We sell build-it-yourself robot kits and small robot hands to schools and hobbyists, and have them made under contract.
We need a micro servo with a serial bus, one output shaft and built-in control, to drive their joints.

1. At 6 V it gives 0.226 N m at peak and works steadily at 0.075 N m (0.76 kg on a 10 mm horn). Unloaded it turns at 100 rpm, or 60 degrees in 0.10 s.
2. It holds any commanded angle within 300 degrees, knows its angle at power-up without a homing move, and also turns endlessly on command.
3. Play at the horn is 1.5 degrees at most.
4. The supply is 4.8 to 7.4 V, from a port that gives 1.5 A. Commands come over one half-duplex TTL wire. The lead is at least 120 mm long and fits our three-pin, 2.5 mm header (Molex 5264 pattern).
5. It drops into our frame opening of 23.6 x 12.5 mm and is held by two M2 screws 28.5 mm apart. The shaft stands 5.6 mm off the middle of the opening, toward one end.
6. Overall it is no more than 36 mm long, 32 mm tall and 15 g.
7. Our horns have a 20-tooth spline, 3.95 mm over the crests and 3.45 mm at the roots, and a central M2 screw.
8. Children will stall it, push and pull the horn along the shaft, and tug the lead. It must switch itself off when stalled.
9. It is used indoors. Dust stays out and grease stays in; no water.
10. Our repair bench must be able to open and close it.
11. We need 200,000 a year. This is a cheap product, and cost weighs heavily.

The maker has the usual shops of the small-drive trade: turning, milling, stamping, plastics and metal-powder moulding, die casting, cold forming, gear hobbing down to module 0.3 and board assembly, with suppliers of motors, sensors, bearings, springs and fasteners.

---

**A reduction of 288 in a 12 mm case**

The frame opening rules this job. I make the body 23.2 x 12.1 mm, and everything has to stand inside that. A brushed motor small enough to fit runs fast and weak, so I start with the ratio. With the motor at 28,800 rpm, 100 rpm at the horn takes 288 to 1. A motor that reached no more than that unloaded would have nothing in hand for the drag of the gears, so I specify a winding for 36,000 rpm unloaded and 1.5 mN m stalled at 6 V.

Three meshes would save a gear. Each would then reduce by 6.6, and at a centre distance of 6.18 mm the small gear would have a pitch diameter of 12.36 / 7.6 = 1.63 mm. That leaves almost no metal round a 1.2 mm pin, and the wheel, at 10.7 mm, would run into the walls. Four meshes do it: 65/11 x 50/12 x 49/13 x 31/10 = 287.7. The largest wheel is 10.16 mm over its tips. With 0.22 mm of air on each side, it leaves 0.7 mm of wall in a top case 12.0 mm wide.

Without losses the motor's stall makes 1.5 mN m x 287.7 = 0.43 N m. The peak needs 52% of that. I expect greased teeth and journals to pass about 60%, which is a thin margin, so grease on every tooth, bore and end face is part of the design.

The last mesh carries the load. At 0.226 N m its tangential force is 0.226 / 0.00467 = 48 N, or 52 N along the line of action. Plastic gears would be cheaper and quieter. In a module 0.3 tooth 2.8 mm wide, with a form factor of 0.3, the bending stress is 48 / (2.8 x 0.3 x 0.3) = 190 MPa, more than twice what acetal bears. The train is metal.

**Where motor, sensor and gears stand**

A motor lying along the case would need a crown or worm mesh. I stand it upright at the end away from the output, so that all axes are parallel. A round 10 mm can would leave 0.27 mm of end wall, so I take a can with flats 8 mm apart, set across the case.

For the angle I compare a magnetic sensor with a potentiometer. The magnet would sit millimetres from the motor's own magnets and needs another chip. A potentiometer is cheap and absolute at power-up. With a 320-degree track and no end stops it covers the 300 degrees and still turns endlessly, though it is blind for 40 degrees of each turn. It goes directly under the output and is coupled to it, so gear backlash doesn't enter the reading.

That also saves an axle. The second gear idles on the sensor's shaft, and the first and third share a 1.2 mm hardened pin halfway to the motor. Treated as a beam between its seats, the pin sees 52 x 5.1 x 1.7 / 6.8 = 66 N mm, or 390 MPa, which is modest for hardened bearing steel.

The height adds up from the base: floor 0.8, wires 1.15, board 0.8, motor 12 and deck 0.8 mm. The gears run from 15.5 to 22.35 mm, and the spline ends at 28.45 mm.

**Gears by two routes**

Hobbing stops at module 0.3, and the first three meshes are at 0.15 and 0.2. Those gears are metal injection mouldings in 16MnCr5, each wheel in one piece with its pinion, with bores sized afterwards. The three compound gears are case-hardened. The motor pinion stays soft, because it has to stretch over the shaft.

The output wheel is at module 0.3 and can be hobbed. I cold-head wheel and shaft together in phosphor bronze, then turn, tap, hob and broach them. At the peak, the flank pressure at the pitch point is √(18.5 x 80,000 / (π x 0.40)), about 1,080 MPa. At the steady load it is 620 MPa. I estimate that the headed bronze starts to yield at a flank pressure near 900 MPa, so steady work is elastic, but at the peak and in a hard stall the flanks yield. That stays open: before release the shaft and its wheel need a stronger metal, such as hardened steel, and the pressure has to be worked out again for it.

**Pushes, pulls and the sensor**

The output runs in an oil-impregnated bush, 4 x 6 x 2 mm, just above its wheel, and the sensor's shaft guides it from below. The sensor's bearing takes 52 x 2.65 / 9.65 = 14 N from the last mesh. With the horn's load and the second gear's forces all in one direction the sum comes near 40 N. A stall at 0.26 N m brings it to 40 x 0.26 / 0.226 = 46 N, which would overload a bearing for 40 N. I specify a bronze one for 60 N, though it may cost more.

Fitting a horn pushes the shaft down. If that push reached the wiper, it would ruin the sensor. So the floor of the output shaft's socket stands on the end of the sensor's shaft, and a 1.5 mm retaining clip on that shaft passes the push to the deck. The wiper floats 0.3 mm each way. A pull closes 0.15 mm of play and ends at the bush. A nylon coupling turns the sensor and carries the side load between the two shafts. It grips at any angle, and the zero is set electronically.

**Three mouldings, four screws and a lead**

The case is glass-filled nylon. It flows into 0.8 mm walls, stands grease and holds the screws' threads. Polycarbonate flows less readily, and I don't want to depend on it here. The middle case locates motor, sensor and the pin's foot; the top case locates the bush and the pin's head. Each meshing pair is therefore set mostly by one mould, which must hold the spacing within 0.02 mm.

Snap-fits would save screws, but the repair bench has to get in. Four 1 x 18 mm screws go up from the base through the cover and the middle case into the top case.

The board lies flat under the motor and is soldered straight to the motor's tabs and the sensor's legs, with no wires between them. The three lead wires run under the board to a notch in the end wall, where a tongue squeezes them from 1.15 to 0.95 mm.

Assembly starts with the middle case. Pin, sensor, clip and motor go in, then the board with its lead is soldered. The greased gears drop on from above, followed by the output shaft with its coupling, and the top case with its bush. Cover, screws, label and plug come last. For repair, the label has to be slit at the upper seam before the top lifts off, and the threads in nylon bear only a few reopenings.

**Against the brief**

- Peak torque: expected at about 0.26 N m against 0.226, but the bronze flanks yield even at 0.226, so the output wheel needs the stronger metal; to be tested, and lost if the train runs dry.
- Steady 0.075 N m: the torque is there; motor heating is to be tested, as the faster winding gives off a quarter more heat than one for 28,800 rpm with the same stall torque.
- Speed: expected at 100 rpm or just over. The ratio gives 36,000 / 287.7 = 125 rpm before the drag of the gears, and a drag of 0.3 mN m at the motor would leave 125 x (1 - 0.3 / 1.5) = 100 rpm. In a stall I expect the train to lose 40% of 1.5 mN m, or 0.6 mN m. Most of that comes with the load, so unloaded I expect less than half of it; to be tested.
- Travel: the track covers 300 degrees, and nothing stops endless turning. The angle is known at power-up, except in the blind 40 degrees. Question to the buyer: may a servo switched off there turn out of them first? Holding an angle rests on firmware and on gear friction, as there is no brake; to be tested.
- Play: estimated at 1.1 degrees against 1.5; to be tested, also after many stalls, which strain the nylon coupling.
- Supply: 1.25 A stalled at 6 V, within the port's 1.5 A and the 1.4 A that the lead's wires bear. At 7.4 V it would be 1.25 x 7.4 / 6 = 1.54 A, too much for both, so the motor has to be held to 6 V, as under Abuse, by firmware that isn't written yet. Bus traffic is to be tested.
- Lead: met, about 150 mm outside the case against 120 mm, with the matching plug.
- Opening: met, 23.2 x 12.2 mm with the label on, in 23.6 x 12.5 mm, but the lead's end has to be tipped in first, because the wires stand out there. Screw pitch and shaft position are met, at 28.5 and 5.6 mm; the ear holes are 2.2 mm, because 2.0 mm would leave the M2 screws almost no clearance.
- Envelope: met, 32.5 mm over the ears (limit 36) and 28.45 mm tall (limit 32).
- Mass: met by estimate, 13.2 g of the 15 g allowed.
- Horn: met, with the 20-tooth spline, 3.95 mm over the crests and 3.45 mm at the roots, and an M2 thread 4 mm deep.
- Abuse: pushes and pulls bypass gears and wiper; their limits and the lead's grip are to be tested. At 7.4 V a stall could reach 0.26 x 7.4 / 6 = 0.32 N m, and more if the gears pass over 60%. The board measures its supply, so the firmware is to hold the motor's mean voltage to 6 V. Even then flank pressure rises to about 1,160 MPa, which the bronze doesn't bear and a stiffer steel would raise further, and the sensor's bearing may see 46 N of its 60 N; flanks and bearing are to be tested too.
- Stall cut-off: to be tested. The board has no current sensor, so the firmware, still to be written, must infer a stall from an angle that doesn't follow. The blind 40 degrees pass in 40 / 600 = 0.07 s at full speed, so there it must switch off when the angle doesn't come back in time.
- Dust and grease: lips at both seams, but no seals; to be tested.
- Repair: met, with the limits above.
- Volume: all processes suit 200,000 a year. Cost: not costed; parts and assembly have to be priced before release.

**Drag and stalls come first**

The horn has to reach 100 rpm, and children will stall it. The drag of the gears and the load on the sensor's bearing are only estimated, so I want both measured before release.

design.py (build123d, millimetres) builds the pieces and their assembly, and ends with product, the parts list, where each made piece names the folder of its shop programs. Its other words: bodies: what moves as one, the first standing still; joins: how the copies of a body hold; joints: a tree, each at 0 in the pose drawn; couples: gears, screws, belts and cables; cables: drawn only; order: each copy with the way it comes from, and how far; show: about six seconds of the product at work; yearly: how many are made in a year; spec: the ratings, loads, sizes and flows of such a product; drives: what moves each axis; tools: tool points with their payload; tolerances: datums, sizes and fits that matter, by piece. Part 1 of 2:

FILE: design.py
"""Micro serial bus servo of the 9 g class: one output axis, 300 degrees, 0.226 N m at 6 V."""
import math
from collections import namedtuple

from build123d import *


# Case. Its three mouldings share one origin, the middle of the base.
CASE_L, CASE_W, CORNER_R = 23.2, 12.1, 0.4
TOP_W = 12.0
DRAFT, LIP_DRAFT = 0.5, 3
LOW_SEAM, TOP_SEAM, SEAM_BREAK = 5.6, 15.7, 0.06
SHOULDER_Z, ROOF_KINK_X, ROOF_END_Z, ROOF_BLEND_R, EDGE_R = 21.3, 4.4, 20.35, 12, 0.12
RECESS_X, RECESS_L, RECESS_W, RECESS_DEPTH = 8.05, 6.1, 11.1, 0.2
DIMPLE_D, DIMPLE_DEPTH, PIP_D, PIP_H = 2.1, 0.35, 1.0, 0.2
SCAR_X, SCAR_Z, SCAR_D, SCAR_DEPTH = 10.8, 9.8, 1.3, 0.05
EAR_Z, EAR_T, EAR_SPAN, EAR_W, EAR_R = 16.8, 1.6, 32.5, 11.6, 0.7
EAR_PITCH, EAR_HOLE_D = 28.5, 2.2  # two M2 mounting screws
TOWER_Z, TOWER_R, LOBE_R, WEB_Z, TOWER_EDGE_R = 25.25, 5.92, 2.95, 23.0, 0.2
CREASE_R, FOOT_R, WEB_BEVEL = 0.4, 0.2, 0.35
COLLAR_D, COLLAR_BORE, BOSS_D, BOSS_H = 5.9, 4.1, 2.2, 0.35
NOTCH, NOTCH_DEPTH = 2.3, 1.0
SCREW_X, SCREW_Y = 10.45, 4.9
SCREW_D, SCREW_L, SCREW_HEAD_D, SCREW_HEAD_H = 1.0, 18, 1.9, 0.83
LABEL_L, LABEL_H, LABEL_R, LABEL_T, LABEL_Z = 20.0, 12.0, 1.3, 0.1, 11.8

# Axes. The moulds hold their spacing within 0.02.
OUT_X, CENTRES, MOTOR_CENTRES = -5.6, 6.18, 5.75
PIN_X = OUT_X + CENTRES
MOTOR_X = PIN_X + MOTOR_CENTRES
TRAVEL = 300

# Inside of the case
TOP_WALL, WALL, FLOOR_T = 0.8, 0.9, 0.8
POST_R, LONG_POST_R, SCREW_CLEAR_D, SCREW_MOUTH_D, PILOT_D, PILOT_END = 1.25, 1.5, 1.15, 1.3, 0.8, 19.6
LIP_T, LIP_H, LIP_L, CASE_PLAY = 0.4, 0.5, 17.0, 0.05
RIB_T, RIB_Z, WELL_RIB_PITCH = 0.95, 9.0, 3.0
STAY_T, STAY_PITCH, STAY_L, LEDGE_GAP = 0.8, 2.6, 0.8, 0.15
LEAD_IN, INSIDE_R = 0.15, 0.25
WIRE_D, WIRE_PITCH = 1.15, 1.2
SLOT_W, SLOT_H, GROOVE_H, NOSE_R = 3.7, 0.95, 0.25, 0.3  # the slot squeezes the wires by a sixth
WIRE_Z = FLOOR_T + WIRE_D / 2
SILL_Z = WIRE_Z - SLOT_H / 2

# Levels: the wires lie between floor and board, the motor between board and deck; over the sensor the deck steps down to the thrust seat
BOARD_T, MOTOR_L, DECK_T, PAD_D, PAD_H = 0.8, 12, 0.8, 2.4, 0.15
STEP_X, STEP_H, SEAT_T = -1.2, 0.6, 1.2
BOARD_Z = FLOOR_T + WIRE_D
MOTOR_Z = BOARD_Z + BOARD_T + MOTOR_L
DECK_Z = MOTOR_Z + DECK_T
SEAT_Z = DECK_Z - STEP_H
POT_Z = SEAT_Z - SEAT_T

# Gears: module, teeth, profile shift, addendum and dedendum in modules.
# The shifts leave 0.02 to 0.03 of backlash and a quarter module at the tips; each mesh runs free 0.02 closer and keeps a contact ratio over 1 at 0.06 wider.
Teeth = namedtuple("Teeth", "module count shift addendum dedendum")
PRESSURE_ANGLE, ROOT_FILLET = 20, 0.3
MOTOR_PINION = Teeth(0.15, 11, 0.5, 0.9, 1.35)
FIRST_WHEEL = Teeth(0.15, 65, -0.4, 1.3, 0.95)
FIRST_PINION = Teeth(0.2, 12, 0.6, 0.85, 1.35)
SECOND_WHEEL = Teeth(0.2, 50, -0.9, 1.3, 0.9)
SECOND_PINION = Teeth(0.2, 13, 0.4, 0.9, 1.25)
THIRD_WHEEL = Teeth(0.2, 49, -0.7, 1.2, 0.95)
THIRD_PINION = Teeth(0.3, 10, 0.45, 0.9, 1.3)
OUT_WHEEL = Teeth(0.3, 31, -0.45, 1.15, 1.25)  # the finest hob is module 0.3
WHEEL_1_T, WHEEL_2_T, WHEEL_3_T, OUT_WHEEL_T, WHEEL_GAP = 0.7, 0.8, 1.3, 2.8, 0.3
END_PLAY, GEAR_2_PLAY, TIP_GAP = 0.15, 0.1, 0.22
RUNNING_PLAY = 0.02  # the middle of H7/f7 at these sizes
GEAR_1_Z = DECK_Z + PAD_H
GEAR_2_Z = GEAR_1_Z + WHEEL_1_T + WHEEL_GAP
GEAR_3_Z = GEAR_2_Z + WHEEL_2_T + WHEEL_GAP
OUT_Z = GEAR_3_Z + WHEEL_3_T + WHEEL_GAP
GEAR_1_H, GEAR_2_H, GEAR_3_H = GEAR_3_Z - GEAR_1_Z, OUT_Z - GEAR_2_PLAY - GEAR_2_Z, OUT_Z + OUT_WHEEL_T + END_PLAY - GEAR_3_Z
PINION_Z, PINION_H = DECK_Z - 0.05, 1.4
PIN_D, PIN_L, PIN_Z, PIN_BOSS_D = 1.2, 12, 12.85, 2.9
NECK_PRESS, BOSS_PRESS, BUSH_PRESS, PIN_PRESS, PINION_PRESS = 0.03, 0.04, 0.06, 0.012, 0.015
CRUSH, CRUSH_RIB_D = 0.02, 0.6

# Output: 20-tooth servo spline of 3.95, with an M2 hole for the horn's screw
SPLINE_D, SPLINE_ROOT_D, SPLINE_TEETH, SPLINE_TIP_ANGLE, SPLINE_FOOT_ANGLE = 3.95, 3.45, 20, 6, 16
TIP_Z, SPLINE_L, NECK_D, SPLINE_CHAMFER = 28.45, 2.6, 3.55, 0.25
HORN_SCREW_D, HORN_THREAD_L, HORN_DRILL_D, HORN_DRILL_L, HORN_SINK_D = 2, 4, 1.6, 4.7, 2.4
BUSH_D, BUSH_BORE, BUSH_H, BUSH_CHAMFER = 6, 4, 2, 0.1
HUB_D, HUB_H = 5.6, 0.1  # the face that takes a pull on the horn to the bush
JOURNAL_D = BUSH_BORE - RUNNING_PLAY
BUSH_Z = OUT_Z + OUT_WHEEL_T + HUB_H + END_PLAY
SOCKET_AF, SOCKET_DEPTH, CHIP_ROOM, COUPLING_PRESS, NOSE_PRESS, COUPLING_CORNERS = 2.5, 3.0, 0.8, 0.05, 0.03, 2.8
SHAFT_L, JOURNAL_END = TIP_Z - OUT_Z, BUSH_Z + BUSH_H - OUT_Z
FLUTE_END = JOURNAL_END + 0.5  # the spline's grooves run out in the neck

# Motor, potentiometer and board
MOTOR_D, MOTOR_FLATS, MOTOR_SHAFT_D = 10, 8, 0.8
MOTOR_BOSS_D, MOTOR_BOSS_H, MOTOR_CAP_L, MOTOR_PLAY, MOTOR_RIB_PITCH = 3.4, 0.6, 2.0, 0.2, 4.0
PINION_BORE, PINION_BORE_BAND = MOTOR_SHAFT_D - PINION_PRESS, 0.007
ARMATURE_D, ARMATURE_L = 6.4, 8.6
TAB_PITCH, TAB_W, TAB_T, TAB_HOLE_D = 6.8, 0.7, 0.2, 1.0
POT_L, POT_W, POT_H = 8.4, 8.4, 3.4
POT_NECK_D, POT_NECK_H, POT_STEP_D, POT_SHAFT_D = 3.0, SEAT_T - 0.1, 2.0, 1.5
KNURL_L, KNURL_ROOT_D, KNURL_TEETH, KNURL_BITE = 2.0, 1.3, 12, 0.08
CLIP_D, CLIP_GROOVE_D, CLIP_T, CLIP_PLAY = 4, 1.5, 0.4, 0.05  # DIN 6799 1.5
HOOK_W, HOOK_T, HOOK_L, HOOK_SLIT, HOOK_PLAY, BARB, BARB_H = 1.6, 0.4, 4.2, 0.15, 0.1, 0.4, 0.7
PIN_GEAR_BORE, POT_GEAR_BORE = PIN_D + RUNNING_PLAY, POT_SHAFT_D + RUNNING_PLAY
WIPER_D, WIPER_T, WIPER_FLOAT = 6.6, 1.0, 0.3  # the wiper's disc floats this far each way
LEG_X, LEG_PITCH, LEG_W, LEG_T, LEG_HOLE_D = -1.7, 2.5, 0.6, 0.3, 0.95
BOARD_L, BOARD_W = 20.8, 9.8
BOARD_NOTCH_R, BOARD_HOLE_D, LEAD_OUT = POST_R + 0.2, MOTOR_BOSS_D + 0.2, 0.6
WIRE_PAD_X, WIRE_PAD_L, WIRE_PAD_W = -8.0, 1.8, 0.85

# Plug: Molex 5264 pattern, three ways at 2.5
PLUG_PITCH, PLUG_W, PLUG_T, PLUG_H = 2.5, 7.8, 3.9, 7.8
PLUG_BAND_H, PLUG_STEP, PLUG_FLANGE_W, PLUG_FLANGE_H = 4.2, 0.6, 9.8, 1.0
PLUG_FOOT_W, PLUG_FOOT_T, PLUG_FOOT_H = 1.4, 1.2, 0.6
CAVITY_W, CAVITY_T, CAVITY_H, CONTACT_Z = 1.9, 2.2, 7.0, 1.4
PLUG_AT = Location((-27.0, 14.8, 17.6), (-27, -16, 6))

# The lead lies in two loose turns: places of the white wire, each with the side on which the two black ones follow it
LEAD = [
    ((-15.0, -1.1, 0.8), (0.4, 0.9, 0.0)), ((-19.4, 0.8, 1.5), (0.4, 0.9, -0.1)), ((-23.6, 3.2, 3.4), (0.4, 0.9, -0.2)),
    ((-27.7, 5.7, 6.2), (0.7, 0.7, -0.2)), ((-28.8, 9.4, 9.8), (0.6, 0.4, -0.7)), ((-26.0, 13.7, 12.5), (0.1, 0.5, -0.9)),
    ((-21.2, 14.7, 13.6), (0.2, 0.4, -0.9)), ((-17.2, 10.9, 13.2), (0.1, 0.3, -1.0)), ((-16.0, 5.9, 11.4), (-0.1, 0.4, -0.9)),
    ((-17.3, 0.9, 9.1), (-0.1, 0.6, -0.8)), ((-20.9, -2.1, 6.5), (0.3, 0.5, -0.8)), ((-25.7, -1.4, 4.6), (0.3, 0.2, -0.9)),
    ((-29.3, 2.7, 4.7), (0.4, 0.4, -0.8)), ((-30.6, 7.4, 7.0), (0.6, 0.4, -0.7)), ((-29.5, 11.6, 10.5), (0.4, 0.5, -0.8)),
    ((-26.2, 15.1, 13.6), (0.1, 0.6, -0.8)), ((-21.5, 15.5, 15.4), (0.4, 0.6, -0.7)), ((-17.6, 12.0, 15.6), (0.4, 0.4, -0.8)),
    ((-15.3, 7.1, 14.5), (0.6, 0.4, -0.7)), ((-14.6, 1.6, 12.2), (0.6, 0.4, -0.7)), ((-15.6, -2.7, 8.9), (0.5, 0.5, -0.7)),
    ((-18.5, -3.9, 5.0), (0.6, 0.6, -0.5)), ((-22.3, -1.8, 1.9), (0.7, 0.7, -0.2)), ((-25.4, 2.6, 0.9), (0.9, 0.4, -0.1)),
    ((-26.6, 7.3, 2.8), (1.0, 0.2, -0.2)), ((-26.3, 9.7, 7.2), (0.9, 0.2, -0.1)), ((-26.5, 11.6, 12.6), (1.0, 0.2, 0.0)),
]

SCREWS = [(i * SCREW_X, j * SCREW_Y) for i in (-1, 1) for j in (-1, 1)]
LEGS = [(LEG_X, k * LEG_PITCH) for k in (-1, 0, 1)]
TABS = [(MOTOR_X, k * TAB_PITCH / 2) for k in (-1, 1)]
WIRE_PADS = [(WIRE_PAD_X, k * WIRE_PITCH) for k in (-1, 0, 1)]
ROOF_SLOPE = math.degrees(math.atan2(SHOULDER_Z - ROOF_END_Z, CASE_L / 2 - ROOF_KINK_X))
UP = (Align.CENTER, Align.CENTER, Align.MIN)
DOWN = (Align.CENTER, Align.CENTER, Align.MAX)


def level(z):
    return Plane.XY.offset(z)


def polar(r, degrees):
    return r * math.cos(math.radians(degrees)), r * math.sin(math.radians(degrees))


def tip_radius(t):
    return t.module * (t.count / 2 + t.shift + t.addendum)


def gear_outline(t, first_tooth):
    """Involute teeth with rounded roots, the middle of one at the angle first_tooth."""
    alpha, step = math.radians(PRESSURE_ANGLE), 360 / t.count
    pitch = t.module * t.count / 2
    base, root, tip = pitch * math.cos(alpha), pitch + t.module * (t.shift - t.dedendum), tip_radius(t)
    thickness = t.module * (math.pi / 2 + 2 * t.shift * math.tan(alpha))

    def half_gap(r):
        roll = math.acos(base / max(r, base))
        return step / 2 - math.degrees(thickness / (2 * pitch) + math.tan(alpha) - alpha - math.tan(roll) + roll)

    radii = [root + (tip - root) * k / 6 for k in range(7)]
    with BuildSketch() as gap:
        with BuildLine():
            for side in (-1, 1):
                Spline(*(polar(r, side * half_gap(r)) for r in radii))
            ThreePointArc(*(polar(root, k * half_gap(root)) for k in (-1, 0, 1)))
            Polyline(polar(tip, -half_gap(tip)), (tip + t.module, 0), polar(tip, half_gap(tip)))
        make_face()
        fillet(gap.vertices().sort_by(Axis.X)[:2], ROOT_FILLET * t.module)
    with BuildLine() as tooth:
        add([edge for edge in gap.edges() if edge.geom_type != GeomType.LINE])
        ThreePointArc(polar(tip, half_gap(tip)), polar(tip, step / 2), polar(tip, step - half_gap(tip)))
    with BuildSketch() as outline:
        make_face([edge.rotate(Axis.Z, first_tooth + (k + 0.5) * step) for k in range(t.count) for edge in tooth.edges()])
    return outline.sketch


def drafted(outline, start, end, angle=DRAFT, end_r=0.0):
    """A prism from height start to height end that narrows by the mould's draft; end_r rounds its far edges."""
    with BuildPart() as prism:
        extrude(level(start) * outline, amount=abs(end - start), dir=(0, 0, end - start))
        sides = [face for face in prism.faces() if abs(face.normal_at().Z) < 0.5]
        draft(sides, level(start), math.copysign(angle, end - start))
        if end_r:
            fillet(prism.edges().group_by(Axis.Z)[-1 if end > start else 0], end_r)
    return prism.part


def serration(crest_d, root_d, teeth):
    """The corners of a straight serration with the servo spline's form of tooth."""
    tooth = ((root_d, -SPLINE_FOOT_ANGLE), (crest_d, -SPLINE_TIP_ANGLE), (crest_d, SPLINE_TIP_ANGLE), (root_d, SPLINE_FOOT_ANGLE))
    return [polar(d / 2, (k * 360 + a / 2 * SPLINE_TEETH) / teeth) for k in range(teeth) for d, a in tooth]


def spline_points():
    return serration(SPLINE_D, SPLINE_ROOT_D, SPLINE_TEETH)


def hexagon(across):
    return [polar(across / math.sqrt(3), 60 * k) for k in range(6)]


def corner_blocks(reach, radius):
    """Four blocks that come in from the corners to reach past each screw's axis."""
    out = 2.0
    with BuildSketch() as blocks:
        with GridLocations(2 * (SCREW_X + out), 2 * (SCREW_Y + out), 2, 2):
            RectangleRounded(2 * (reach + out), 2 * (reach + out), radius)
    return blocks.sketch


def room_outline(length, width, post=POST_R):
    """The room between the walls and the four screw posts."""
    with BuildSketch() as room:
        Rectangle(length, width)
        add(corner_blocks(post, post), mode=Mode.SUBTRACT)
    return room.sketch


def motor_outline(grow=0.0):
    with BuildSketch() as can:
        Circle((MOTOR_D + grow) / 2)
        Rectangle(MOTOR_FLATS + grow, 2 * MOTOR_D, mode=Mode.INTERSECT)
    return can.sketch


def lobes(less=0.0):
    with BuildSketch() as tower:
        with Locations((OUT_X, 0)):
            Circle(TOWER_R - less)
        with Locations((PIN_X, 0)):
            Circle(LOBE_R - less)
        fillet([v for v in tower.vertices() if abs(v.Y) > CREASE_R], CREASE_R)
    return tower.sketch


def tower_foot():
    """The two lobes with the webs along their tangents, just inside the lobes' own faces."""
    lean = math.degrees(math.acos((TOWER_R - LOBE_R) / CENTRES))
    big, small = TOWER_R - SEAM_BREAK / 3, LOBE_R - SEAM_BREAK / 3
    with BuildSketch() as foot:
        with BuildLine():
            a = CenterArc((OUT_X, 0), big, lean, 360 - 2 * lean)
            b = CenterArc((PIN_X, 0), small, -lean, 2 * lean)
            Line(a @ 1, b @ 0)
            Line(b @ 1, a @ 0)
        make_face()
    return foot.sketch


def above_roof(drop=0.0):
    """The side view of all that lies over the shoulder and the sloping roof, lowered by drop."""
    fall = (CASE_L - ROOF_KINK_X) * math.tan(math.radians(ROOF_SLOPE))
    z = SHOULDER_Z - drop
    with BuildSketch(Plane.XZ) as side:
        Polygon((-CASE_L, z), (ROOF_KINK_X, z), (CASE_L, z - fall), (CASE_L, 2 * z), (-CASE_L, 2 * z), align=None)
        fillet(side.vertices().sort_by_distance((ROOF_KINK_X, z, 0))[0], ROOF_BLEND_R)
    return side.sketch


def roof_z(x):
    return SHOULDER_Z - (x - ROOF_KINK_X) * math.tan(math.radians(ROOF_SLOPE))


def side_y(z):
    """Half the width of the middle case at height z."""
    return CASE_W / 2 - (z - LOW_SEAM) * math.tan(math.radians(DRAFT))


def make_top_case():
    foot_z, ceiling_z = SHOULDER_Z - TOP_WALL / 2, BUSH_Z + BUSH_H
    with BuildPart() as gear_room:
        add(drafted(room_outline(CASE_L - 2 * TOP_WALL, TOP_W - 2 * TOP_WALL), TOP_SEAM, SHOULDER_Z))
        # The walls are relieved where the wheels come near
        with BuildSketch(mode=Mode.PRIVATE) as wheels, Locations((OUT_X, 0), (PIN_X, 0)):
            Circle(tip_radius(SECOND_WHEEL) + TIP_GAP)
        add(drafted(wheels.sketch, TOP_SEAM, OUT_Z))
        extrude(above_roof(TOP_WALL + RECESS_DEPTH), amount=CASE_W, both=True, mode=Mode.SUBTRACT)
        add(drafted(lobes(TOP_WALL), OUT_Z - END_PLAY, ceiling_z, end_r=INSIDE_R))
    with BuildPart() as webs:
        add(drafted(tower_foot(), foot_z, WEB_Z))
        chamfer(webs.edges().group_by(Axis.Z)[-1], WEB_BEVEL)
        # The blend into the shoulder runs out where the large lobe meets the walls
        with Locations(level(SHOULDER_Z)):
            Box(2 * CASE_L, 2 * CASE_W, SHOULDER_Z - foot_z, align=DOWN)
        fillet([e for e in webs.edges().group_by(Axis.Z)[2] if abs(e.center().X) < CASE_L and abs(e.center().Y) < CASE_W], FOOT_R)
        with BuildSketch(level(foot_z)), Locations((-CASE_L / 2 + FOOT_R, 0)):
            Rectangle(CASE_L / 2 - FOOT_R + ROOF_KINK_X - 2 * FOOT_R, TOP_W - 2 * FOOT_R, align=(Align.MIN, Align.CENTER))
        extrude(amount=TOWER_Z - foot_z, mode=Mode.INTERSECT)
    with BuildPart() as tower:
        add(drafted(lobes(), foot_z, TOWER_Z, end_r=TOWER_EDGE_R))
        add(webs.part)
        # Collar round the shaft, and the boss over the gear pin
        for x, d in ((OUT_X, COLLAR_D), (PIN_X, BOSS_D)):
            with Locations((x, 0, TOWER_Z)):
                Cone(d / 2, d / 2 - BOSS_H, BOSS_H, align=UP)
    with BuildPart() as case:
        with BuildSketch(level(EAR_Z)) as plan:
            RectangleRounded(CASE_L, TOP_W, CORNER_R)
        extrude(amount=TOWER_Z - EAR_Z, taper=DRAFT)
        extrude(above_roof(), amount=CASE_W, both=True, mode=Mode.SUBTRACT)
        fillet([e for e in case.edges() if e.center().Z > ROOF_END_Z - EDGE_R and (abs(e.center().X) > SCREW_X or abs(e.center().Y) > SCREW_Y)], EDGE_R)
        extrude(plan.sketch, amount=TOP_SEAM - EAR_Z)
        chamfer(case.edges().group_by(Axis.Z)[0], SEAM_BREAK)
        with BuildSketch(mode=Mode.PRIVATE) as ears:
            RectangleRounded(EAR_SPAN, EAR_W, EAR_R)
        add(drafted(ears.sketch, EAR_Z, EAR_Z + EAR_T, end_r=EDGE_R))
        with Locations(level(EAR_Z)), GridLocations(EAR_PITCH, 0, 2, 1):
            Cylinder(EAR_HOLE_D / 2, EAR_T, align=UP, mode=Mode.SUBTRACT)
        add(tower.part)
        add(gear_room.part, mode=Mode.SUBTRACT)
        # Recess in the roof, with the blind dimple and its pip in the middle and a pad under them
        floor = Plane(origin=(RECESS_X, 0, roof_z(RECESS_X) - RECESS_DEPTH)).rotated((0, ROOF_SLOPE, 0))
        with BuildSketch(floor):
            RectangleRounded(RECESS_L, RECESS_W, EDGE_R)
        extrude(amount=2 * RECESS_DEPTH, taper=-2 * ROOF_SLOPE, mode=Mode.SUBTRACT)
        with Locations(floor * Pos(0, 0, -TOP_WALL - DIMPLE_DEPTH)):
            Cone(DIMPLE_D / 2 + 0.2, DIMPLE_D / 2 + 0.7, DIMPLE_DEPTH + 0.1, align=UP)
        with Locations(floor * Pos(0, 0, -DIMPLE_DEPTH)):
            Cone(DIMPLE_D / 2 - 0.1, DIMPLE_D / 2, DIMPLE_DEPTH, align=UP, mode=Mode.SUBTRACT)
            Cone(PIP_D / 2, PIP_D / 2 - PIP_H, PIP_H, align=UP)
        # Seat of the bush, and the hole that the spline passes
        with Locations((OUT_X, 0, BUSH_Z)):
            Cylinder(BUSH_D / 2 + TOP_WALL, BUSH_H, align=UP)
            Cylinder((BUSH_D - BUSH_PRESS) / 2, BUSH_H, align=UP, mode=Mode.SUBTRACT)
            Cone(BUSH_D / 2 + LEAD_IN, BUSH_D / 2 - LEAD_IN, 2 * LEAD_IN, align=UP, mode=Mode.SUBTRACT)
            Cylinder(COLLAR_BORE / 2, TIP_Z - BUSH_Z, align=UP, mode=Mode.SUBTRACT)
        # Upper seat of the gear pin, tied to the bush's by a rib; its face keeps gear 3 down
        seat_z = GEAR_3_Z + GEAR_3_H + END_PLAY
        with Locations((PIN_X, 0, ceiling_z)):
            Box(2 * LOBE_R - TOP_WALL, RIB_T, ceiling_z - seat_z - WHEEL_GAP, align=DOWN)
        with Locations((PIN_X, 0, seat_z)):
            Cylinder(PIN_BOSS_D / 2, ceiling_z - seat_z, align=UP)
            Cylinder((PIN_D + RUNNING_PLAY) / 2, PIN_Z + PIN_L + END_PLAY - seat_z, align=UP, mode=Mode.SUBTRACT)
            Cone(PIN_D / 2 + LEAD_IN, PIN_D / 2 - LEAD_IN, 2 * LEAD_IN, align=UP, mode=Mode.SUBTRACT)
        # Pilot holes of the case screws
        with Locations(level(TOP_SEAM)), Locations(*SCREWS):
            Cylinder(PILOT_D / 2, PILOT_END - TOP_SEAM, align=UP, mode=Mode.SUBTRACT)
            Cone(SCREW_CLEAR_D / 2, PILOT_D / 2, 2 * LEAD_IN, align=UP, mode=Mode.SUBTRACT)
    return case.part


def screw_ways():
    """The four holes through the middle case, which narrow toward the top case's pilots."""
    with BuildPart() as holes:
        with Locations(level(LOW_SEAM)), Locations(*SCREWS):
            Cone(SCREW_MOUTH_D / 2, SCREW_CLEAR_D / 2, TOP_SEAM - LOW_SEAM, align=UP)
    return holes.part


def hook_slots():
    """The two slots of the deck through which the sensor's hooks come up and spring back."""
    inner = POT_W / 2 - HOOK_T - HOOK_PLAY / 2
    width = HOOK_T + BARB + HOOK_PLAY
    with BuildPart() as slots:
        with BuildSketch(level(POT_Z)), Locations((OUT_X, 0)), GridLocations(0, 2 * inner + width, 1, 2):
            Rectangle(HOOK_W + 2 * HOOK_PLAY, width)
        extrude(amount=SEAT_T, taper=DRAFT)
    return slots.part


def make_middle_case():
    pocket_play = CASE_W - 2 * WALL - MOTOR_D
    bulkhead_x = MOTOR_X - (MOTOR_FLATS + MOTOR_PLAY) / 2 - RIB_T / 2
    lip_z, inner_end = TOP_SEAM + LIP_H, WALL - CASE_L / 2
    with BuildSketch() as well:
        add(room_outline(CASE_L - 2 * (TOP_WALL + CASE_PLAY + LIP_T), TOP_W - 2 * (TOP_WALL + CASE_PLAY + LIP_T), POST_R + CASE_PLAY + LIP_T))
    with BuildSketch() as seat:
        add(well.sketch)
        split(bisect_by=Plane.YZ.offset(STEP_X), keep=Keep.BOTTOM)
    with BuildPart() as room:
        with BuildSketch(mode=Mode.PRIVATE) as plan:
            Rectangle(CASE_L - 2 * WALL, CASE_W - 2 * WALL)
            with Locations((MOTOR_X, 0)):
                Rectangle(CASE_L, CASE_L, align=(Align.MIN, Align.CENTER), mode=Mode.SUBTRACT)
                add(motor_outline(pocket_play))
        add(drafted(plan.sketch, LOW_SEAM, MOTOR_Z, end_r=INSIDE_R))
        with Locations((bulkhead_x, 0, POT_Z)):
            Box(CASE_L, CASE_W, MOTOR_Z, align=(Align.MAX, Align.CENTER, Align.MIN), mode=Mode.SUBTRACT)
    with BuildPart() as case:
        with BuildSketch(level(LOW_SEAM)):
            RectangleRounded(CASE_L, CASE_W, CORNER_R)
        extrude(amount=TOP_SEAM - LOW_SEAM, taper=DRAFT)
        chamfer(case.edges().group_by(Axis.Z)[0], SEAM_BREAK)
        with Locations(Plane.XZ.offset(side_y(SCAR_Z) - SCAR_DEPTH) * Pos(SCAR_X, SCAR_Z)):
            Cone(SCAR_D / 2 - 2 * SCAR_DEPTH, SCAR_D / 2 + 2 * SCAR_DEPTH, 2 * SCAR_DEPTH, align=UP, mode=Mode.SUBTRACT)
        # The lip round the deck is the pilot of the top case, and opens where the first wheel comes near
        lip = room_outline(CASE_L - 2 * (TOP_WALL + CASE_PLAY), TOP_W - 2 * (TOP_WALL + CASE_PLAY), POST_R + CASE_PLAY)
        add(drafted(lip, TOP_SEAM, lip_z, LIP_DRAFT))
        add(drafted(well.sketch, lip_z, DECK_Z), mode=Mode.SUBTRACT)
        add(drafted(seat.sketch, lip_z, SEAT_Z), mode=Mode.SUBTRACT)
        with Locations((PIN_X, 0, DECK_Z)):
            Cylinder(tip_radius(FIRST_WHEEL) + TIP_GAP, lip_z - DECK_Z, align=UP, mode=Mode.SUBTRACT)
            Cylinder(PAD_D / 2, PAD_H, align=UP)
        # Room for the sensor, and the flat-sided pocket of the motor
        add(room.part, mode=Mode.SUBTRACT)
        # Screw posts at the sensor's end; at the other end the pocket leaves them standing
        with BuildSketch(level(LOW_SEAM)):
            add(corner_blocks(LONG_POST_R, LONG_POST_R))
            Rectangle((CASE_L - WALL) / 2, CASE_W - WALL, align=(Align.MAX, Align.CENTER), mode=Mode.INTERSECT)
        extrude(amount=POT_Z - LOW_SEAM, taper=-DRAFT)
        # Bulkhead beside the motor, with the boss of the gear pin
        with BuildSketch(level(MOTOR_Z)), Locations((bulkhead_x, 0)):
            Rectangle(RIB_T, CASE_W - WALL)
        extrude(amount=MOTOR_Z - RIB_Z, dir=(0, 0, -1), taper=DRAFT)
        with Locations((PIN_X, 0, POT_Z)):
            Cylinder(PIN_BOSS_D / 2, POT_Z - PIN_Z + RIB_T, align=DOWN)
        # Four crush ribs with pointed feet grip the motor's flats
        with Locations((MOTOR_X, 0, RIB_Z + RIB_T)), GridLocations(MOTOR_FLATS + CRUSH_RIB_D - 2 * CRUSH, MOTOR_RIB_PITCH, 2, 2):
            Cylinder(CRUSH_RIB_D / 2, MOTOR_Z - RIB_Z - RIB_T, align=UP)
            Cone(CRUSH, CRUSH_RIB_D / 2, RIB_T, align=DOWN)
        # Four ribs make the sensor's well and keep it from turning
        rib_w = (CASE_W - WALL - POT_W) / 2
        with Locations((OUT_X, 0, POT_Z)), GridLocations(WELL_RIB_PITCH, POT_W + rib_w, 2, 2):
            Box(RIB_T, rib_w, POT_H - RIB_T, align=DOWN)
        # Holes of the deck: sensor hooks, and the tight seats of sensor neck, motor boss and gear pin
        add(hook_slots(), mode=Mode.SUBTRACT)
        for x, z, d, press, t in ((OUT_X, POT_Z, POT_NECK_D, NECK_PRESS, SEAT_T), (MOTOR_X, MOTOR_Z, MOTOR_BOSS_D, BOSS_PRESS, DECK_T)):
            with Locations((x, 0, z)):
                Cylinder((d - press) / 2, t, align=UP, mode=Mode.SUBTRACT)
                Cone(d / 2 + LEAD_IN, d / 2 - LEAD_IN, 2 * LEAD_IN, align=UP, mode=Mode.SUBTRACT)
        with Locations((PIN_X, 0, GEAR_1_Z)):
            Cylinder((PIN_D - PIN_PRESS) / 2, GEAR_1_Z - PIN_Z, align=DOWN, mode=Mode.SUBTRACT)
            Cone(PIN_D / 2 - LEAD_IN, PIN_D / 2 + LEAD_IN, 2 * LEAD_IN, align=DOWN, mode=Mode.SUBTRACT)
        add(screw_ways(), mode=Mode.SUBTRACT)
        # Rebate for the cover's lips, and the round-nosed tongue that closes its notch down on the wires
        with BuildSketch(level(LOW_SEAM)):
            Rectangle(LIP_L + 2 * CASE_PLAY, CASE_W - 2 * (WALL - LIP_T - CASE_PLAY))
        extrude(amount=LIP_H + END_PLAY, taper=LIP_DRAFT, mode=Mode.SUBTRACT)
        with BuildSketch(level(LOW_SEAM)), Locations((-(CASE_L - WALL - SEAM_BREAK) / 2, 0)):
            Rectangle(WALL - SEAM_BREAK, SLOT_W - 2 * CASE_PLAY)
        extrude(amount=LOW_SEAM - SILL_Z - SLOT_H, dir=(0, 0, -1), taper=DRAFT)
        fillet(case.edges().group_by(Axis.Z)[0].filter_by(Axis.Y), NOSE_R)
        # Two stays on the end wall back the tongue and set the level of the board
        with BuildSketch(level(POT_Z)), Locations((inner_end + (STAY_L - WALL / 2) / 2, 0)), GridLocations(0, STAY_PITCH, 1, 2):
            Rectangle(STAY_L + WALL / 2, STAY_T)
        extrude(amount=POT_Z - BOARD_Z - BOARD_T + CRUSH, dir=(0, 0, -1), taper=DRAFT)
    return case.part


def lead_notch():
    """The notch in the cover's end wall, with a groove for each wire in its sill."""
    with BuildPart() as notch:
        with BuildSketch(Plane.YZ.offset(-CASE_L / 2)):
            with Locations((0, SILL_Z + WIRE_D / 2)), GridLocations(WIRE_PITCH, 0, 3, 1):
                Circle(WIRE_D / 2)
        extrude(amount=1.5 * WALL, both=True)
        with BuildSketch(level(SILL_Z + GROOVE_H)), Locations((-CASE_L / 2, 0)):
            Rectangle(3 * WALL, SLOT_W)
        extrude(amount=LOW_SEAM, taper=-DRAFT)
    return notch.part


def make_bottom_cover():
    notch_reach = NOTCH - (CASE_L / 2 - SCREW_X)
    with BuildPart() as cover:
        with BuildSketch(level(LOW_SEAM)):
            RectangleRounded(CASE_L, CASE_W, CORNER_R)
        extrude(amount=LOW_SEAM, dir=(0, 0, -1), taper=DRAFT)
        chamfer(cover.edges().group_by(Axis.Z)[-1], SEAM_BREAK)
        fillet(cover.edges().group_by(Axis.Z)[0], EDGE_R)
        add(drafted(room_outline(CASE_L - 2 * WALL, CASE_W - 2 * WALL), LOW_SEAM, FLOOR_T, end_r=INSIDE_R), mode=Mode.SUBTRACT)
        # Four ledges roof the recesses of the screw heads. Two press the board against the motor; the two beside the stays keep clear, so as not to bend it
        with BuildSketch(level(FLOOR_T)) as ledges:
            add(corner_blocks(notch_reach + FLOOR_T, POST_R + FLOOR_T / 2))
            Rectangle(CASE_L - WALL, CASE_W - WALL, mode=Mode.INTERSECT)
        extrude(amount=BOARD_Z - LEDGE_GAP - FLOOR_T)
        extrude(ledges.sketch.faces().group_by(Axis.X)[-1], amount=BOARD_Z + CRUSH - FLOOR_T)
        extrude(corner_blocks(notch_reach, notch_reach - LEAD_IN), amount=NOTCH_DEPTH, mode=Mode.SUBTRACT)
        with Locations(*SCREWS):
            Cylinder(SCREW_CLEAR_D / 2, LOW_SEAM, align=UP, mode=Mode.SUBTRACT)
        # Stepped lips on the inner half of both side walls
        with BuildSketch(level(LOW_SEAM)), GridLocations(0, CASE_W - 2 * WALL + LIP_T, 1, 2):
            Rectangle(LIP_L, LIP_T)
        extrude(amount=LIP_H, taper=LIP_DRAFT)
        add(lead_notch(), mode=Mode.SUBTRACT)
    return cover.part


def make_label():
    with BuildPart() as label:
        with BuildSketch():
            RectangleRounded(LABEL_L, LABEL_H, LABEL_R)
        extrude(amount=LABEL_T)
    return label.part


def make_motor_pinion():
    with BuildPart() as pinion:
        extrude(gear_outline(MOTOR_PINION, 180), amount=PINION_H)
        Cylinder(PINION_BORE / 2, PINION_H, align=UP, mode=Mode.SUBTRACT)
    return pinion.part


def compound_gear(wheel, wheel_t, driver_side, pinion, height, driven_side, bore):
    """A wheel in one piece with its pinion. A gap of the wheel faces its driver, a tooth of the pinion what it drives."""
    with BuildPart() as gear:
        extrude(gear_outline(wheel, driver_side + 180 / wheel.count), amount=wheel_t)
        extrude(gear_outline(pinion, driven_side), amount=height)
        Cylinder(bore / 2, height, align=UP, mode=Mode.SUBTRACT)
        Cone(bore / 2 + LEAD_IN, bore / 2, LEAD_IN, align=UP, mode=Mode.SUBTRACT)
    return gear.part


def make_first_gear():
    return compound_gear(FIRST_WHEEL, WHEEL_1_T, 0, FIRST_PINION, GEAR_1_H, 180, PIN_GEAR_BORE)


def make_second_gear():
    return compound_gear(SECOND_WHEEL, WHEEL_2_T, 0, SECOND_PINION, GEAR_2_H, 0, POT_GEAR_BORE)


def make_third_gear():
    return compound_gear(THIRD_WHEEL, WHEEL_3_T, 180, THIRD_PINION, GEAR_3_H, 180, PIN_GEAR_BORE)


def shaft_profile():
    """The turned outline of the output shaft as (radius, z), from its tip down to the top of its wheel."""
    crest, neck, journal, c = SPLINE_D / 2, NECK_D / 2, JOURNAL_D / 2, SPLINE_CHAMFER
    neck_top, hub_z = SHAFT_L - SPLINE_L, OUT_WHEEL_T + HUB_H
    return [
        (crest - c, SHAFT_L), (crest, SHAFT_L - c), (crest, neck_top + crest - neck), (neck, neck_top), (neck, JOURNAL_END + journal - neck),
        (journal, JOURNAL_END), (journal, hub_z), (HUB_D / 2, hub_z), (HUB_D / 2 + HUB_H, OUT_WHEEL_T),
    ]


def make_output_shaft():
    """Wheel, journal and spline in one piece."""
    with BuildPart() as shaft:
        with BuildSketch(Plane.XZ):
            Polygon((0, OUT_WHEEL_T), *shaft_profile()[::-1], (0, SHAFT_L), align=None)
        revolve(axis=Axis.Z)
        with BuildSketch(level(FLUTE_END)):
            Circle(SPLINE_D)
            Polygon(*spline_points(), align=None, mode=Mode.SUBTRACT)
        extrude(amount=SHAFT_L, mode=Mode.SUBTRACT)
        extrude(gear_outline(OUT_WHEEL, 180 / OUT_WHEEL.count), amount=OUT_WHEEL_T)
        # Hexagon socket of the coupling; its pilot runs on to take the broach's chips, which are drilled out, and its floor stands on the sensor's shaft
        Cylinder(SOCKET_AF / 2, SOCKET_DEPTH, align=UP, mode=Mode.SUBTRACT)
        with BuildSketch():
            Polygon(*hexagon(SOCKET_AF), align=None)
        extrude(amount=SOCKET_DEPTH - CHIP_ROOM, mode=Mode.SUBTRACT)
        Cone(SOCKET_AF / 2 + LEAD_IN, SOCKET_AF / 2, LEAD_IN, align=UP, mode=Mode.SUBTRACT)
        with Locations((0, 0, SHAFT_L)):
            Hole(HORN_DRILL_D / 2, HORN_DRILL_L)
            CounterSinkHole(HORN_SCREW_D / 2, HORN_SINK_D / 2, HORN_THREAD_L, 90)
    return shaft.part


def coupling_hole():
    """Round, so that the sensor's shaft enters at any angle: a close mouth, then the length that the knurl bites."""
    mouth, d = SOCKET_DEPTH - KNURL_L, POT_SHAFT_D - RUNNING_PLAY
    with BuildPart() as hole:
        Cylinder((POT_SHAFT_D - KNURL_BITE) / 2, SOCKET_DEPTH, align=UP)
        Cylinder(d / 2, mouth, align=UP)
        Cone(d / 2 + LEAD_IN, d / 2, LEAD_IN, align=UP)
    return hole.part


def make_sensor_coupling():
    """A hexagon with its corners off, which leaves room for what the press displaces. Its round nose goes in to the socket's floor."""
    with BuildPart() as coupling:
        Cylinder(COUPLING_CORNERS / 2, SOCKET_DEPTH - CHIP_ROOM, align=UP)
        chamfer(coupling.edges().group_by(Axis.Z)[-1], LEAD_IN)
        Cylinder((SOCKET_AF + NOSE_PRESS) / 2, SOCKET_DEPTH, align=UP)
        chamfer(coupling.edges().group_by(Axis.Z)[-1], 2 * LEAD_IN)
        with BuildSketch():
            Polygon(*hexagon(SOCKET_AF + COUPLING_PRESS), align=None)
        extrude(amount=SOCKET_DEPTH, mode=Mode.INTERSECT)
        add(coupling_hole(), mode=Mode.SUBTRACT)
    return coupling.part


def make_control_board():
    with BuildPart() as board:
        with BuildSketch():
            add(room_outline(BOARD_L, BOARD_W, BOARD_NOTCH_R))
            for places, d in (([(MOTOR_X, 0)], BOARD_HOLE_D), (TABS, TAB_HOLE_D), (LEGS, LEG_HOLE_D)):
                with Locations(*places):
                    Circle(d / 2, mode=Mode.SUBTRACT)
        extrude(amount=BOARD_T)
    return board.part


# Bought parts
def solder_pin(width, thickness, length):
    """A flat pin, wide along x, that hangs down from the origin and ends in a point which finds its hole in the board."""
    with BuildPart() as pin:
        with BuildSketch(Plane.XZ) as side:
            Rectangle(width, length, align=(Align.CENTER, Align.MAX))
            chamfer(side.vertices().group_by(Axis.Y)[0], 0.4 * width)
        extrude(amount=thickness / 2, both=True)
    return pin.part


def make_motor_stator():
    """The origin is the middle of the can's front face."""
    tab = solder_pin(TAB_W, TAB_T, BOARD_T + LEAD_OUT)
    with BuildPart() as stator:
        extrude(motor_outline(), amount=-MOTOR_L)
        fillet(stator.edges().group_by(Axis.Z)[-1], 2 * LEAD_IN)
        Cylinder(MOTOR_BOSS_D / 2, MOTOR_BOSS_H, align=UP)
        with Locations((0, 0, -MOTOR_L)):
            Cylinder(MOTOR_BOSS_D / 2, MOTOR_BOSS_H, align=DOWN)
            with GridLocations(0, TAB_PITCH, 1, 2):
                add(tab)
        with Locations((0, 0, -MOTOR_L)):
            # The rear bearing is open, so that an anvil backs the shaft while the pinion is pressed on
            Hole((MOTOR_SHAFT_D + RUNNING_PLAY) / 2)
            # Room of the armature, between end cap and front bearing
            with Locations((0, 0, MOTOR_CAP_L)):
                Cylinder(ARMATURE_D / 2 + LEAD_IN, ARMATURE_L + 2 * END_PLAY, align=UP, mode=Mode.SUBTRACT)
    return stator.part


def make_motor_rotor():
    with BuildPart() as rotor:
        with Locations((0, 0, -MOTOR_L)):
            Cylinder(MOTOR_SHAFT_D / 2, MOTOR_L + PINION_Z + PINION_H - MOTOR_Z, align=UP)
            with Locations((0, 0, MOTOR_CAP_L + END_PLAY)):
                Cylinder(ARMATURE_D / 2, ARMATURE_L, align=UP)
        chamfer(rotor.edges().group_by(Axis.Z)[-1], END_PLAY)
    return rotor.part


def make_pot_body():
    """The origin is the middle of the face that bears on the deck."""
    leg = solder_pin(LEG_W, LEG_T, POT_Z - POT_H - BOARD_Z + LEAD_OUT)
    with BuildPart() as body:
        with BuildSketch() as plan:
            Rectangle(POT_L, POT_W)
            fillet(plan.vertices().group_by(Axis.X)[0], POT_W / 3)
        extrude(amount=-POT_H)
        chamfer(body.edges().group_by(Axis.Z)[-1], 2 * LEAD_IN)
        Cylinder(POT_NECK_D / 2, POT_NECK_H, align=UP)
        # Two snap hooks, free of the body down to their roots
        catch, back = SEAT_T + HOOK_PLAY, POT_W / 2
        with Locations((0, 0, catch - HOOK_L)), GridLocations(0, POT_W, 1, 2):
            Box(HOOK_W + 2 * HOOK_SLIT, 2 * (HOOK_T + HOOK_SLIT), HOOK_L, align=UP, mode=Mode.SUBTRACT)
        with BuildSketch(Plane.YZ):
            face = back - HOOK_T
            Polygon((face, catch - HOOK_L), (back, catch - HOOK_L), (back, catch + BARB_H), (face, catch + BARB_H), (face - BARB, catch), (face, catch), align=None)
            mirror(about=Plane.YZ)
        extrude(amount=HOOK_W / 2, both=True)
        with Locations(*[(x - OUT_X, y, -POT_H) for x, y in LEGS]):
            add(leg, rotation=(0, 0, 90))
        with Locations((0, 0, -POT_H + FLOOR_T)):
            Cylinder((POT_STEP_D + RUNNING_PLAY) / 2, POT_H + POT_NECK_H, align=UP, mode=Mode.SUBTRACT)
            Cylinder(WIPER_D / 2 + LEAD_IN, WIPER_T + 2 * WIPER_FLOAT, align=UP, mode=Mode.SUBTRACT)
    return body.part


def make_pot_shaft():
    """It hangs on the thrust clip, with its wiper's disc clear of floor and roof. Its step carries the second gear."""
    foot, knurl_z = FLOOR_T + WIPER_FLOAT - POT_H, OUT_Z + SOCKET_DEPTH - KNURL_L - POT_Z
    with BuildPart() as shaft:
        with Locations((0, 0, foot)):
            Cylinder(WIPER_D / 2, WIPER_T, align=UP)
            Cylinder(POT_STEP_D / 2, GEAR_2_Z - POT_Z - foot, align=UP)
        with Locations((0, 0, SEAT_T + CLIP_T)):
            Cylinder(POT_STEP_D, CLIP_T + CLIP_PLAY, align=DOWN, mode=Mode.SUBTRACT)
            Cylinder(CLIP_GROOVE_D / 2, CLIP_T + CLIP_PLAY, align=DOWN)
        with Locations((0, 0, GEAR_2_Z - POT_Z)):
            Cylinder(POT_SHAFT_D / 2, knurl_z + POT_Z - GEAR_2_Z, align=UP)
        with BuildSketch(level(knurl_z)):
            Polygon(*serration(POT_SHAFT_D, KNURL_ROOT_D, KNURL_TEETH), align=None)
        extrude(amount=KNURL_L - LEAD_IN)
        with Locations((0, 0, knurl_z + KNURL_L)):
            Cone(KNURL_ROOT_D / 2, KNURL_ROOT_D / 2 - LEAD_IN / 2, LEAD_IN, align=DOWN)
    return shaft.part


def make_gear_pin():
    with BuildPart() as pin:
        Cylinder(PIN_D / 2, PIN_L, align=UP)
        chamfer(pin.edges().filter_by(GeomType.CIRCLE), END_PLAY)
    return pin.part


def make_thrust_clip():
    """Open toward +x, with three lugs in the groove."""
    with BuildPart() as clip:
        with BuildSketch():
            Circle(CLIP_D / 2)
            Circle(CLIP_GROOVE_D / 2, mode=Mode.SUBTRACT)
            throat = 0.85 * CLIP_GROOVE_D / 2
            Polygon((0, -throat), (throat, -throat), (CLIP_D / 2, -CLIP_GROOVE_D), (CLIP_D / 2, CLIP_GROOVE_D), (throat, throat), (0, throat), align=None, mode=Mode.SUBTRACT)
            with Locations(*[polar(CLIP_GROOVE_D / 2, a) for a in (-125, 125)]):
                Circle(CLIP_T, mode=Mode.SUBTRACT)
        extrude(amount=CLIP_T)
    return clip.part


def make_output_bush():
    with BuildPart() as bush:
        Cylinder(BUSH_D / 2, BUSH_H, align=UP)
        Cylinder(BUSH_BORE / 2, BUSH_H, align=UP, mode=Mode.SUBTRACT)
        chamfer(bush.edges().filter_by(GeomType.CIRCLE), BUSH_CHAMFER)
    return bush.part


def make_case_screw():
    point, recess = 0.8 * SCREW_D, 0.5 * SCREW_HEAD_D
    with BuildPart() as screw:
        Cylinder(SCREW_HEAD_D / 2, SCREW_HEAD_H, align=UP)
        fillet(screw.edges().group_by(Axis.Z)[-1], SCREW_HEAD_H / 2)
        Cylinder(SCREW_D / 2, SCREW_L - point, align=DOWN)
        with Locations((0, 0, -SCREW_L)):
            Cone(SCREW_D / 10, SCREW_D / 2, point, align=UP)
        with Locations((0, 0, SCREW_HEAD_H)), PolarLocations(0, 2, angular_range=180):
            Box(recess, recess / 4, SCREW_HEAD_H / 2, align=DOWN, mode=Mode.SUBTRACT)
    return screw.part


def make_plug_housing():
    """The origin is the middle of the wire face; the mating end is up."""
    with BuildPart() as plug:
        with BuildSketch() as plan:
            with Locations((0, PLUG_STEP / 2)):
                Rectangle(PLUG_W, PLUG_T - PLUG_STEP)
            chamfer(plan.vertices().group_by(Axis.Y)[0], 0.4)
        extrude(amount=PLUG_H)
        chamfer(plug.edges().group_by(Axis.Z)[-1], 0.25)
        with Locations((0, PLUG_STEP - PLUG_T / 2, PLUG_BAND_H)), GridLocations(PLUG_PITCH, 0, 2, 1):
            Box(0.7, 1.0, PLUG_H, align=UP, mode=Mode.SUBTRACT)
        Box(PLUG_W, PLUG_T, PLUG_BAND_H, align=UP)
        with BuildSketch(Plane.XZ) as flange:
            Rectangle(PLUG_FLANGE_W, PLUG_FLANGE_H, align=(Align.CENTER, Align.MIN))
            fillet(flange.vertices().group_by(Axis.Y)[-1], PLUG_FLANGE_H / 2)
        extrude(amount=PLUG_T / 2, both=True)
        with Locations((0, (PLUG_T - PLUG_FOOT_T) / 2)), GridLocations(PLUG_FLANGE_W - PLUG_FOOT_W, 0, 2, 1):
            Box(PLUG_FOOT_W, PLUG_FOOT_T, PLUG_FOOT_H, align=DOWN)
        # Three cavities, each with a hole for the pin, a window for the contact's lance and an open back at the crimp
        with Locations((0, PLUG_STEP / 2)), GridLocations(PLUG_PITCH, 0, 3, 1):
            Box(CAVITY_W, CAVITY_T, CAVITY_H, align=UP, mode=Mode.SUBTRACT)
            Box(0.9, 0.9, PLUG_H, align=UP, mode=Mode.SUBTRACT)
            with Locations((0, CAVITY_T / 2, 0)):
                Box(CAVITY_W, CAVITY_T, CONTACT_Z, align=UP, mode=Mode.SUBTRACT)
            with Locations((0, CAVITY_T / 2, PLUG_BAND_H)):
                Box(1.0, CAVITY_T, CAVITY_H - PLUG_BAND_H, align=UP, mode=Mode.SUBTRACT)
    return plug.part


def make_plug_contact():
    sheet, box_z = 0.2, PLUG_BAND_H - CONTACT_Z - 0.6
    with BuildPart() as contact:
        Cylinder(WIRE_D / 2 + sheet, box_z, align=UP)
        with Locations((0, 0, box_z)):
            Box(CAVITY_W, CAVITY_T, CAVITY_H - CONTACT_Z - box_z, align=UP)
        with Locations((0, 0, box_z + sheet)):
            Box(CAVITY_W - 2 * sheet, CAVITY_T - 2 * sheet, CAVITY_H, align=UP, mode=Mode.SUBTRACT)
        Cylinder(WIRE_D / 2, box_z / 2, align=UP, mode=Mode.SUBTRACT)
        with BuildSketch(Plane.YZ), Locations((CAVITY_T / 2, PLUG_BAND_H - CONTACT_Z)):
            Polygon((0, 0), (0.4, 0), (0, 1.5), align=None)
        extrude(amount=0.4, both=True)
    return contact.part

def wire_way(k):
    """Wire k (0 signal, 1 supply, 2 ground) from its pad under the board, straight through the notch and the two turns, into its contact."""
    y = (k - 1) * WIRE_PITCH
    crimp, mouth = ((PLUG_AT * Pos((k - 1) * PLUG_PITCH, PLUG_STEP / 2, z)).position for z in (CONTACT_Z + WIRE_D / 2, 0))
    inside = [(Vector(*WIRE_PADS[k], WIRE_Z), Vector(-1, 0, 0)), (Vector(WALL - CASE_L / 2, y, WIRE_Z), Vector(-1, 0, 0)), (Vector(-CASE_L / 2, y, WIRE_Z), Vector(-1, 0, 0))]
    run = [inside[-1][0], *(Vector(at) + Vector(side).normalized() * k * WIRE_PITCH for at, side in LEAD), mouth]
    loose = [(b, (c - b).normalized() + (b - a).normalized()) for a, b, c in zip(run, run[1:], run[2:])]
    return [["case", list(at), list(way.normalized())] for at, way in (*inside, *loose, (mouth, crimp - mouth), (crimp, crimp - mouth))]


def spindle(name, x, z):
    return {"name": name, "type": "hinge", "on": "case", "moves": name, "at": [x, 0, z], "axis": [0, 0, 1]}


LABEL_AT = Location((0, -side_y(LABEL_Z) - CASE_PLAY / 2, LABEL_Z), (90 - DRAFT, 0, 0))

if __name__ == "__main__":
    screw, contact = make_case_screw(), make_plug_contact()
    assembly = Compound(children=[
        Location((0, 0, 0)) * make_middle_case(),  # Middle case-1
        Location((0, 0, 0)) * make_top_case(),  # Top case-1
        Location((0, 0, 0)) * make_bottom_cover(),  # Bottom cover-1
        *[Location((x, y, NOTCH_DEPTH), (180, 0, 0)) * screw for x, y in SCREWS],  # Case screw
        LABEL_AT * make_label(),  # Label-1
        Location((MOTOR_X, 0, MOTOR_Z)) * make_motor_stator(),  # Motor stator-1
        Location((MOTOR_X, 0, MOTOR_Z)) * make_motor_rotor(),  # Motor rotor-1
        Location((MOTOR_X, 0, PINION_Z)) * make_motor_pinion(),  # Motor pinion-1
        Location((PIN_X, 0, PIN_Z)) * make_gear_pin(),  # Gear pin-1
        Location((PIN_X, 0, GEAR_1_Z)) * make_first_gear(),  # First gear-1
        Location((OUT_X, 0, GEAR_2_Z)) * make_second_gear(),  # Second gear-1
        Location((PIN_X, 0, GEAR_3_Z)) * make_third_gear(),  # Third gear-1
        Location((OUT_X, 0, SEAT_Z)) * make_thrust_clip(),  # Thrust clip-1
        Location((OUT_X, 0, OUT_Z)) * make_output_shaft(),  # Output shaft-1
        Location((OUT_X, 0, OUT_Z)) * make_sensor_coupling(),  # Sensor coupling-1
        Location((OUT_X, 0, BUSH_Z)) * make_output_bush(),  # Output bush-1
        Location((OUT_X, 0, POT_Z)) * make_pot_body(),  # Potentiometer body-1
        Location((OUT_X, 0, POT_Z)) * make_pot_shaft(),  # Potentiometer shaft-1
        Location((0, 0, BOARD_Z)) * make_control_board(),  # Control board-1
        PLUG_AT * make_plug_housing(),  # Plug housing-1
        *[PLUG_AT * Location((k * PLUG_PITCH, PLUG_STEP / 2, CONTACT_Z)) * contact for k in (-1, 0, 1)],  # Plug contact
    ])

CASE = {"material": "PA6-GF30", "finish": "#161616 plastic"}
# Teeth finer than module 0.3 are metal injection moulded from 5 micron powder, each wheel in one with its pinion
FINE_GEAR = {"material": "case-hardening steel 16MnCr5", "finish": "steel"}
MOTOR = "brushed DC motor, flat can 8 x 10 x 12 with a pilot boss and a plastic end cap, 6 V, 36000 rpm, stall 1.5 mN m at 1.25 A"
POT = "servo potentiometer 5 kohm, carbon track of 320 degrees, 8.4 mm, snap-in, without end stops; bronze bearing for 60 N, floating wiper, hardened and ground shaft of 2 and 1.5 with clip groove and knurled end"
GREASE = "PAO grease with lithium soap and PTFE, NLGI 1, safe for plastics, -40 to 120 C, 0.1 g in all"
PLUG = "Molex 5264 plug, 3 ways at 2.5 mm, with 5263 crimp contacts, 3 A"

product = {
    "name": "Micro serial bus servo",
    "yearly": 200000,
    "pieces": {
        "Top case": {"folder": "top_case", **CASE},
        "Middle case": {"folder": "middle_case", **CASE},
        "Bottom cover": {"folder": "bottom_cover", **CASE},
        "Label": {"folder": "label", "material": "PET", "finish": "#303234 plastic"},
        "Motor pinion": {"folder": "motor_pinion", **FINE_GEAR},
        "First gear": {"folder": "first_gear", **FINE_GEAR},
        "Second gear": {"folder": "second_gear", **FINE_GEAR},
        "Third gear": {"folder": "third_gear", **FINE_GEAR},
        "Output shaft": {"folder": "output_shaft", "material": "phosphor bronze", "finish": "phosphor bronze"},
        "Sensor coupling": {"folder": "sensor_coupling", "material": "PA6", "finish": "white plastic"},
        "Control board": {"folder": "control_board", "material": "FR4", "finish": "green plastic"},
        "Case screw": {"bought": f"TAPPING {SCREW_D:g}x{SCREW_L}", "finish": "zinc steel"},
        "Motor stator": {"bought": MOTOR, "material": "steel", "finish": "zinc steel", "grams": 2.4},
        "Motor rotor": {"bought": MOTOR, "material": "steel", "finish": "copper", "grams": 1.2},
        "Potentiometer body": {"bought": POT, "material": "PBT-GF30", "finish": "#3f9b55 plastic", "grams": 0.4},
        "Potentiometer shaft": {"bought": POT, "material": "stainless steel 420", "finish": "steel", "grams": 0.2},
        "Gear pin": {"bought": f"hardened and ground shaft {PIN_D} h5 x {PIN_L}", "material": "bearing steel 100Cr6", "finish": "steel", "grams": 0.1},
        "Thrust clip": {"bought": f"DIN6799 {CLIP_GROOVE_D}", "finish": "blackened steel"},
        "Output bush": {"bought": f"oil-impregnated sintered iron-copper bush {BUSH_BORE} H7 x {BUSH_D} x {BUSH_H}", "material": "sintered steel", "finish": "steel", "grams": 0.2},
        "Plug housing": {"bought": PLUG, "material": "PA6", "finish": "#f1ecee plastic", "grams": 0.17},
        "Plug contact": {"bought": PLUG, "material": "phosphor bronze", "finish": "tin", "grams": 0.06},
    },
    "bodies": {
        "case": ["Middle case-1"],
        "output": ["Output shaft-1", "Sensor coupling-1", "Potentiometer shaft-1", "Thrust clip-1"],
        "third gear": ["Third gear-1"],
        "second gear": ["Second gear-1"],
        "first gear": ["First gear-1"],
        "motor": ["Motor rotor-1", "Motor pinion-1"],
    },
    "joins": [
        ["Motor pinion-1", "Motor rotor-1", "press"],
        # The boss centres the motor in the deck, the ribs clock it, and the cover holds it up through the board
        ["Motor stator-1", "Middle case-1", "press"],
        # Two hooks hold the sensor; its neck is a push fit that only centres it
        ["Potentiometer body-1", "Middle case-1", "snap"],
        # The fit only centres the pin; the blind hole at each of its ends keeps it
        ["Gear pin-1", "Middle case-1", "press"],
        ["Output bush-1", "Top case-1", "press"],
        ["Sensor coupling-1", "Output shaft-1", "press"],
        # Pushed on at any angle until the socket's floor meets the shaft's end; the zero is calibrated afterwards
        ["Potentiometer shaft-1", "Sensor coupling-1", "press"],
        # A push on the output goes down the sensor's shaft and by the clip into the deck, past the second gear and the wiper
        ["Thrust clip-1", "Potentiometer shaft-1", "snap"],
        ["Control board-1", "Motor stator-1", "solder"],
        ["Control board-1", "Potentiometer body-1", "solder"],
        ["Label-1", "Middle case-1", "glue"],
    ],
    "joints": [
        # The range is the controller's in servo mode; there is no hard stop, and in motor mode the output turns without end
        {**spindle("output", OUT_X, BUSH_Z), "range": [-TRAVEL / 2, TRAVEL / 2]},
        spindle("third gear", PIN_X, GEAR_3_Z),
        spindle("second gear", OUT_X, GEAR_2_Z),
        spindle("first gear", PIN_X, GEAR_1_Z),
        spindle("motor", MOTOR_X, MOTOR_Z),
    ],
    "couples": [
        {"follows": "third gear", "drive": "output", "ratio": -OUT_WHEEL.count / THIRD_PINION.count, "between": ["Third gear-1", "Output shaft-1"]},
        {"follows": "second gear", "drive": "third gear", "ratio": -THIRD_WHEEL.count / SECOND_PINION.count, "between": ["Second gear-1", "Third gear-1"]},
        {"follows": "first gear", "drive": "second gear", "ratio": -SECOND_WHEEL.count / FIRST_PINION.count, "between": ["First gear-1", "Second gear-1"]},
        {"follows": "motor", "drive": "first gear", "ratio": -FIRST_WHEEL.count / MOTOR_PINION.count, "between": ["Motor pinion-1", "First gear-1"]},
    ],
    # Stall: 1.5 mN m x 287.7 = 0.43 N m, of which the rating needs 52%; greased teeth and journals pass about 60%. Unloaded: 36000 rpm / 287.7 = 125 rpm, of which the drag of the gears may take 20%.
    "drives": [{"joint": "output", "by": ["Motor stator-1", "Motor rotor-1"], "rated": 0.075, "peak": 0.226, "speed": 600, "brake": False}],
    "tools": [{"on": "Output shaft-1", "at": [OUT_X, 0, TIP_Z], "payload_kg": 0.76}],
    # Rail VIN: 4.8 to 7.4 V from the host, 0.2 A running, stalled 1.25 A, as U1 holds the motor's mean voltage to 6 V, by the two black wires (28 AWG, 1.4 A) to pads J1.2 and J1.1.
    # C1 (22 uF) and C2 (47 uF) buffer it, and zener D2 clamps it at 9.1 V when the output is driven from outside.
    # Rail +3V3: 6 mA from regulator U2, for controller U1, the potentiometer and the bus pull-up.
    # Motor: H-bridge Q1 to Q4 (20 V, 5 A) on VIN, interlocked by its level shifters Q5 and Q6; the two tabs are soldered into the board at M1.
    # Both commands high short the motor through Q3 and Q4: it brakes so (1.1 A) before it reverses and between pulses, and its current stays off the lead.
    # Potentiometer: its three legs are soldered into the board at RV1, the wiper going to a converter input of U1.
    # Thermistor R6 and the supply divider R3, R4 are on the board and go to converter inputs of U1.
    # Bus: the white wire to pad J1.3, then by clamp D1 and R1 to the half-duplex port of U1.
    # There is no holding brake and no stop button: U1 switches the bridge off on a command, overload, heat or a wrong voltage.
    # The control loop and these cut-outs are U1's firmware, loaded by pad TP1 and not written here
    "cables": [{"d": WIRE_D, "finish": finish, "through": wire_way(k)} for k, finish in enumerate(("white plastic", "black plastic", "black plastic"))],
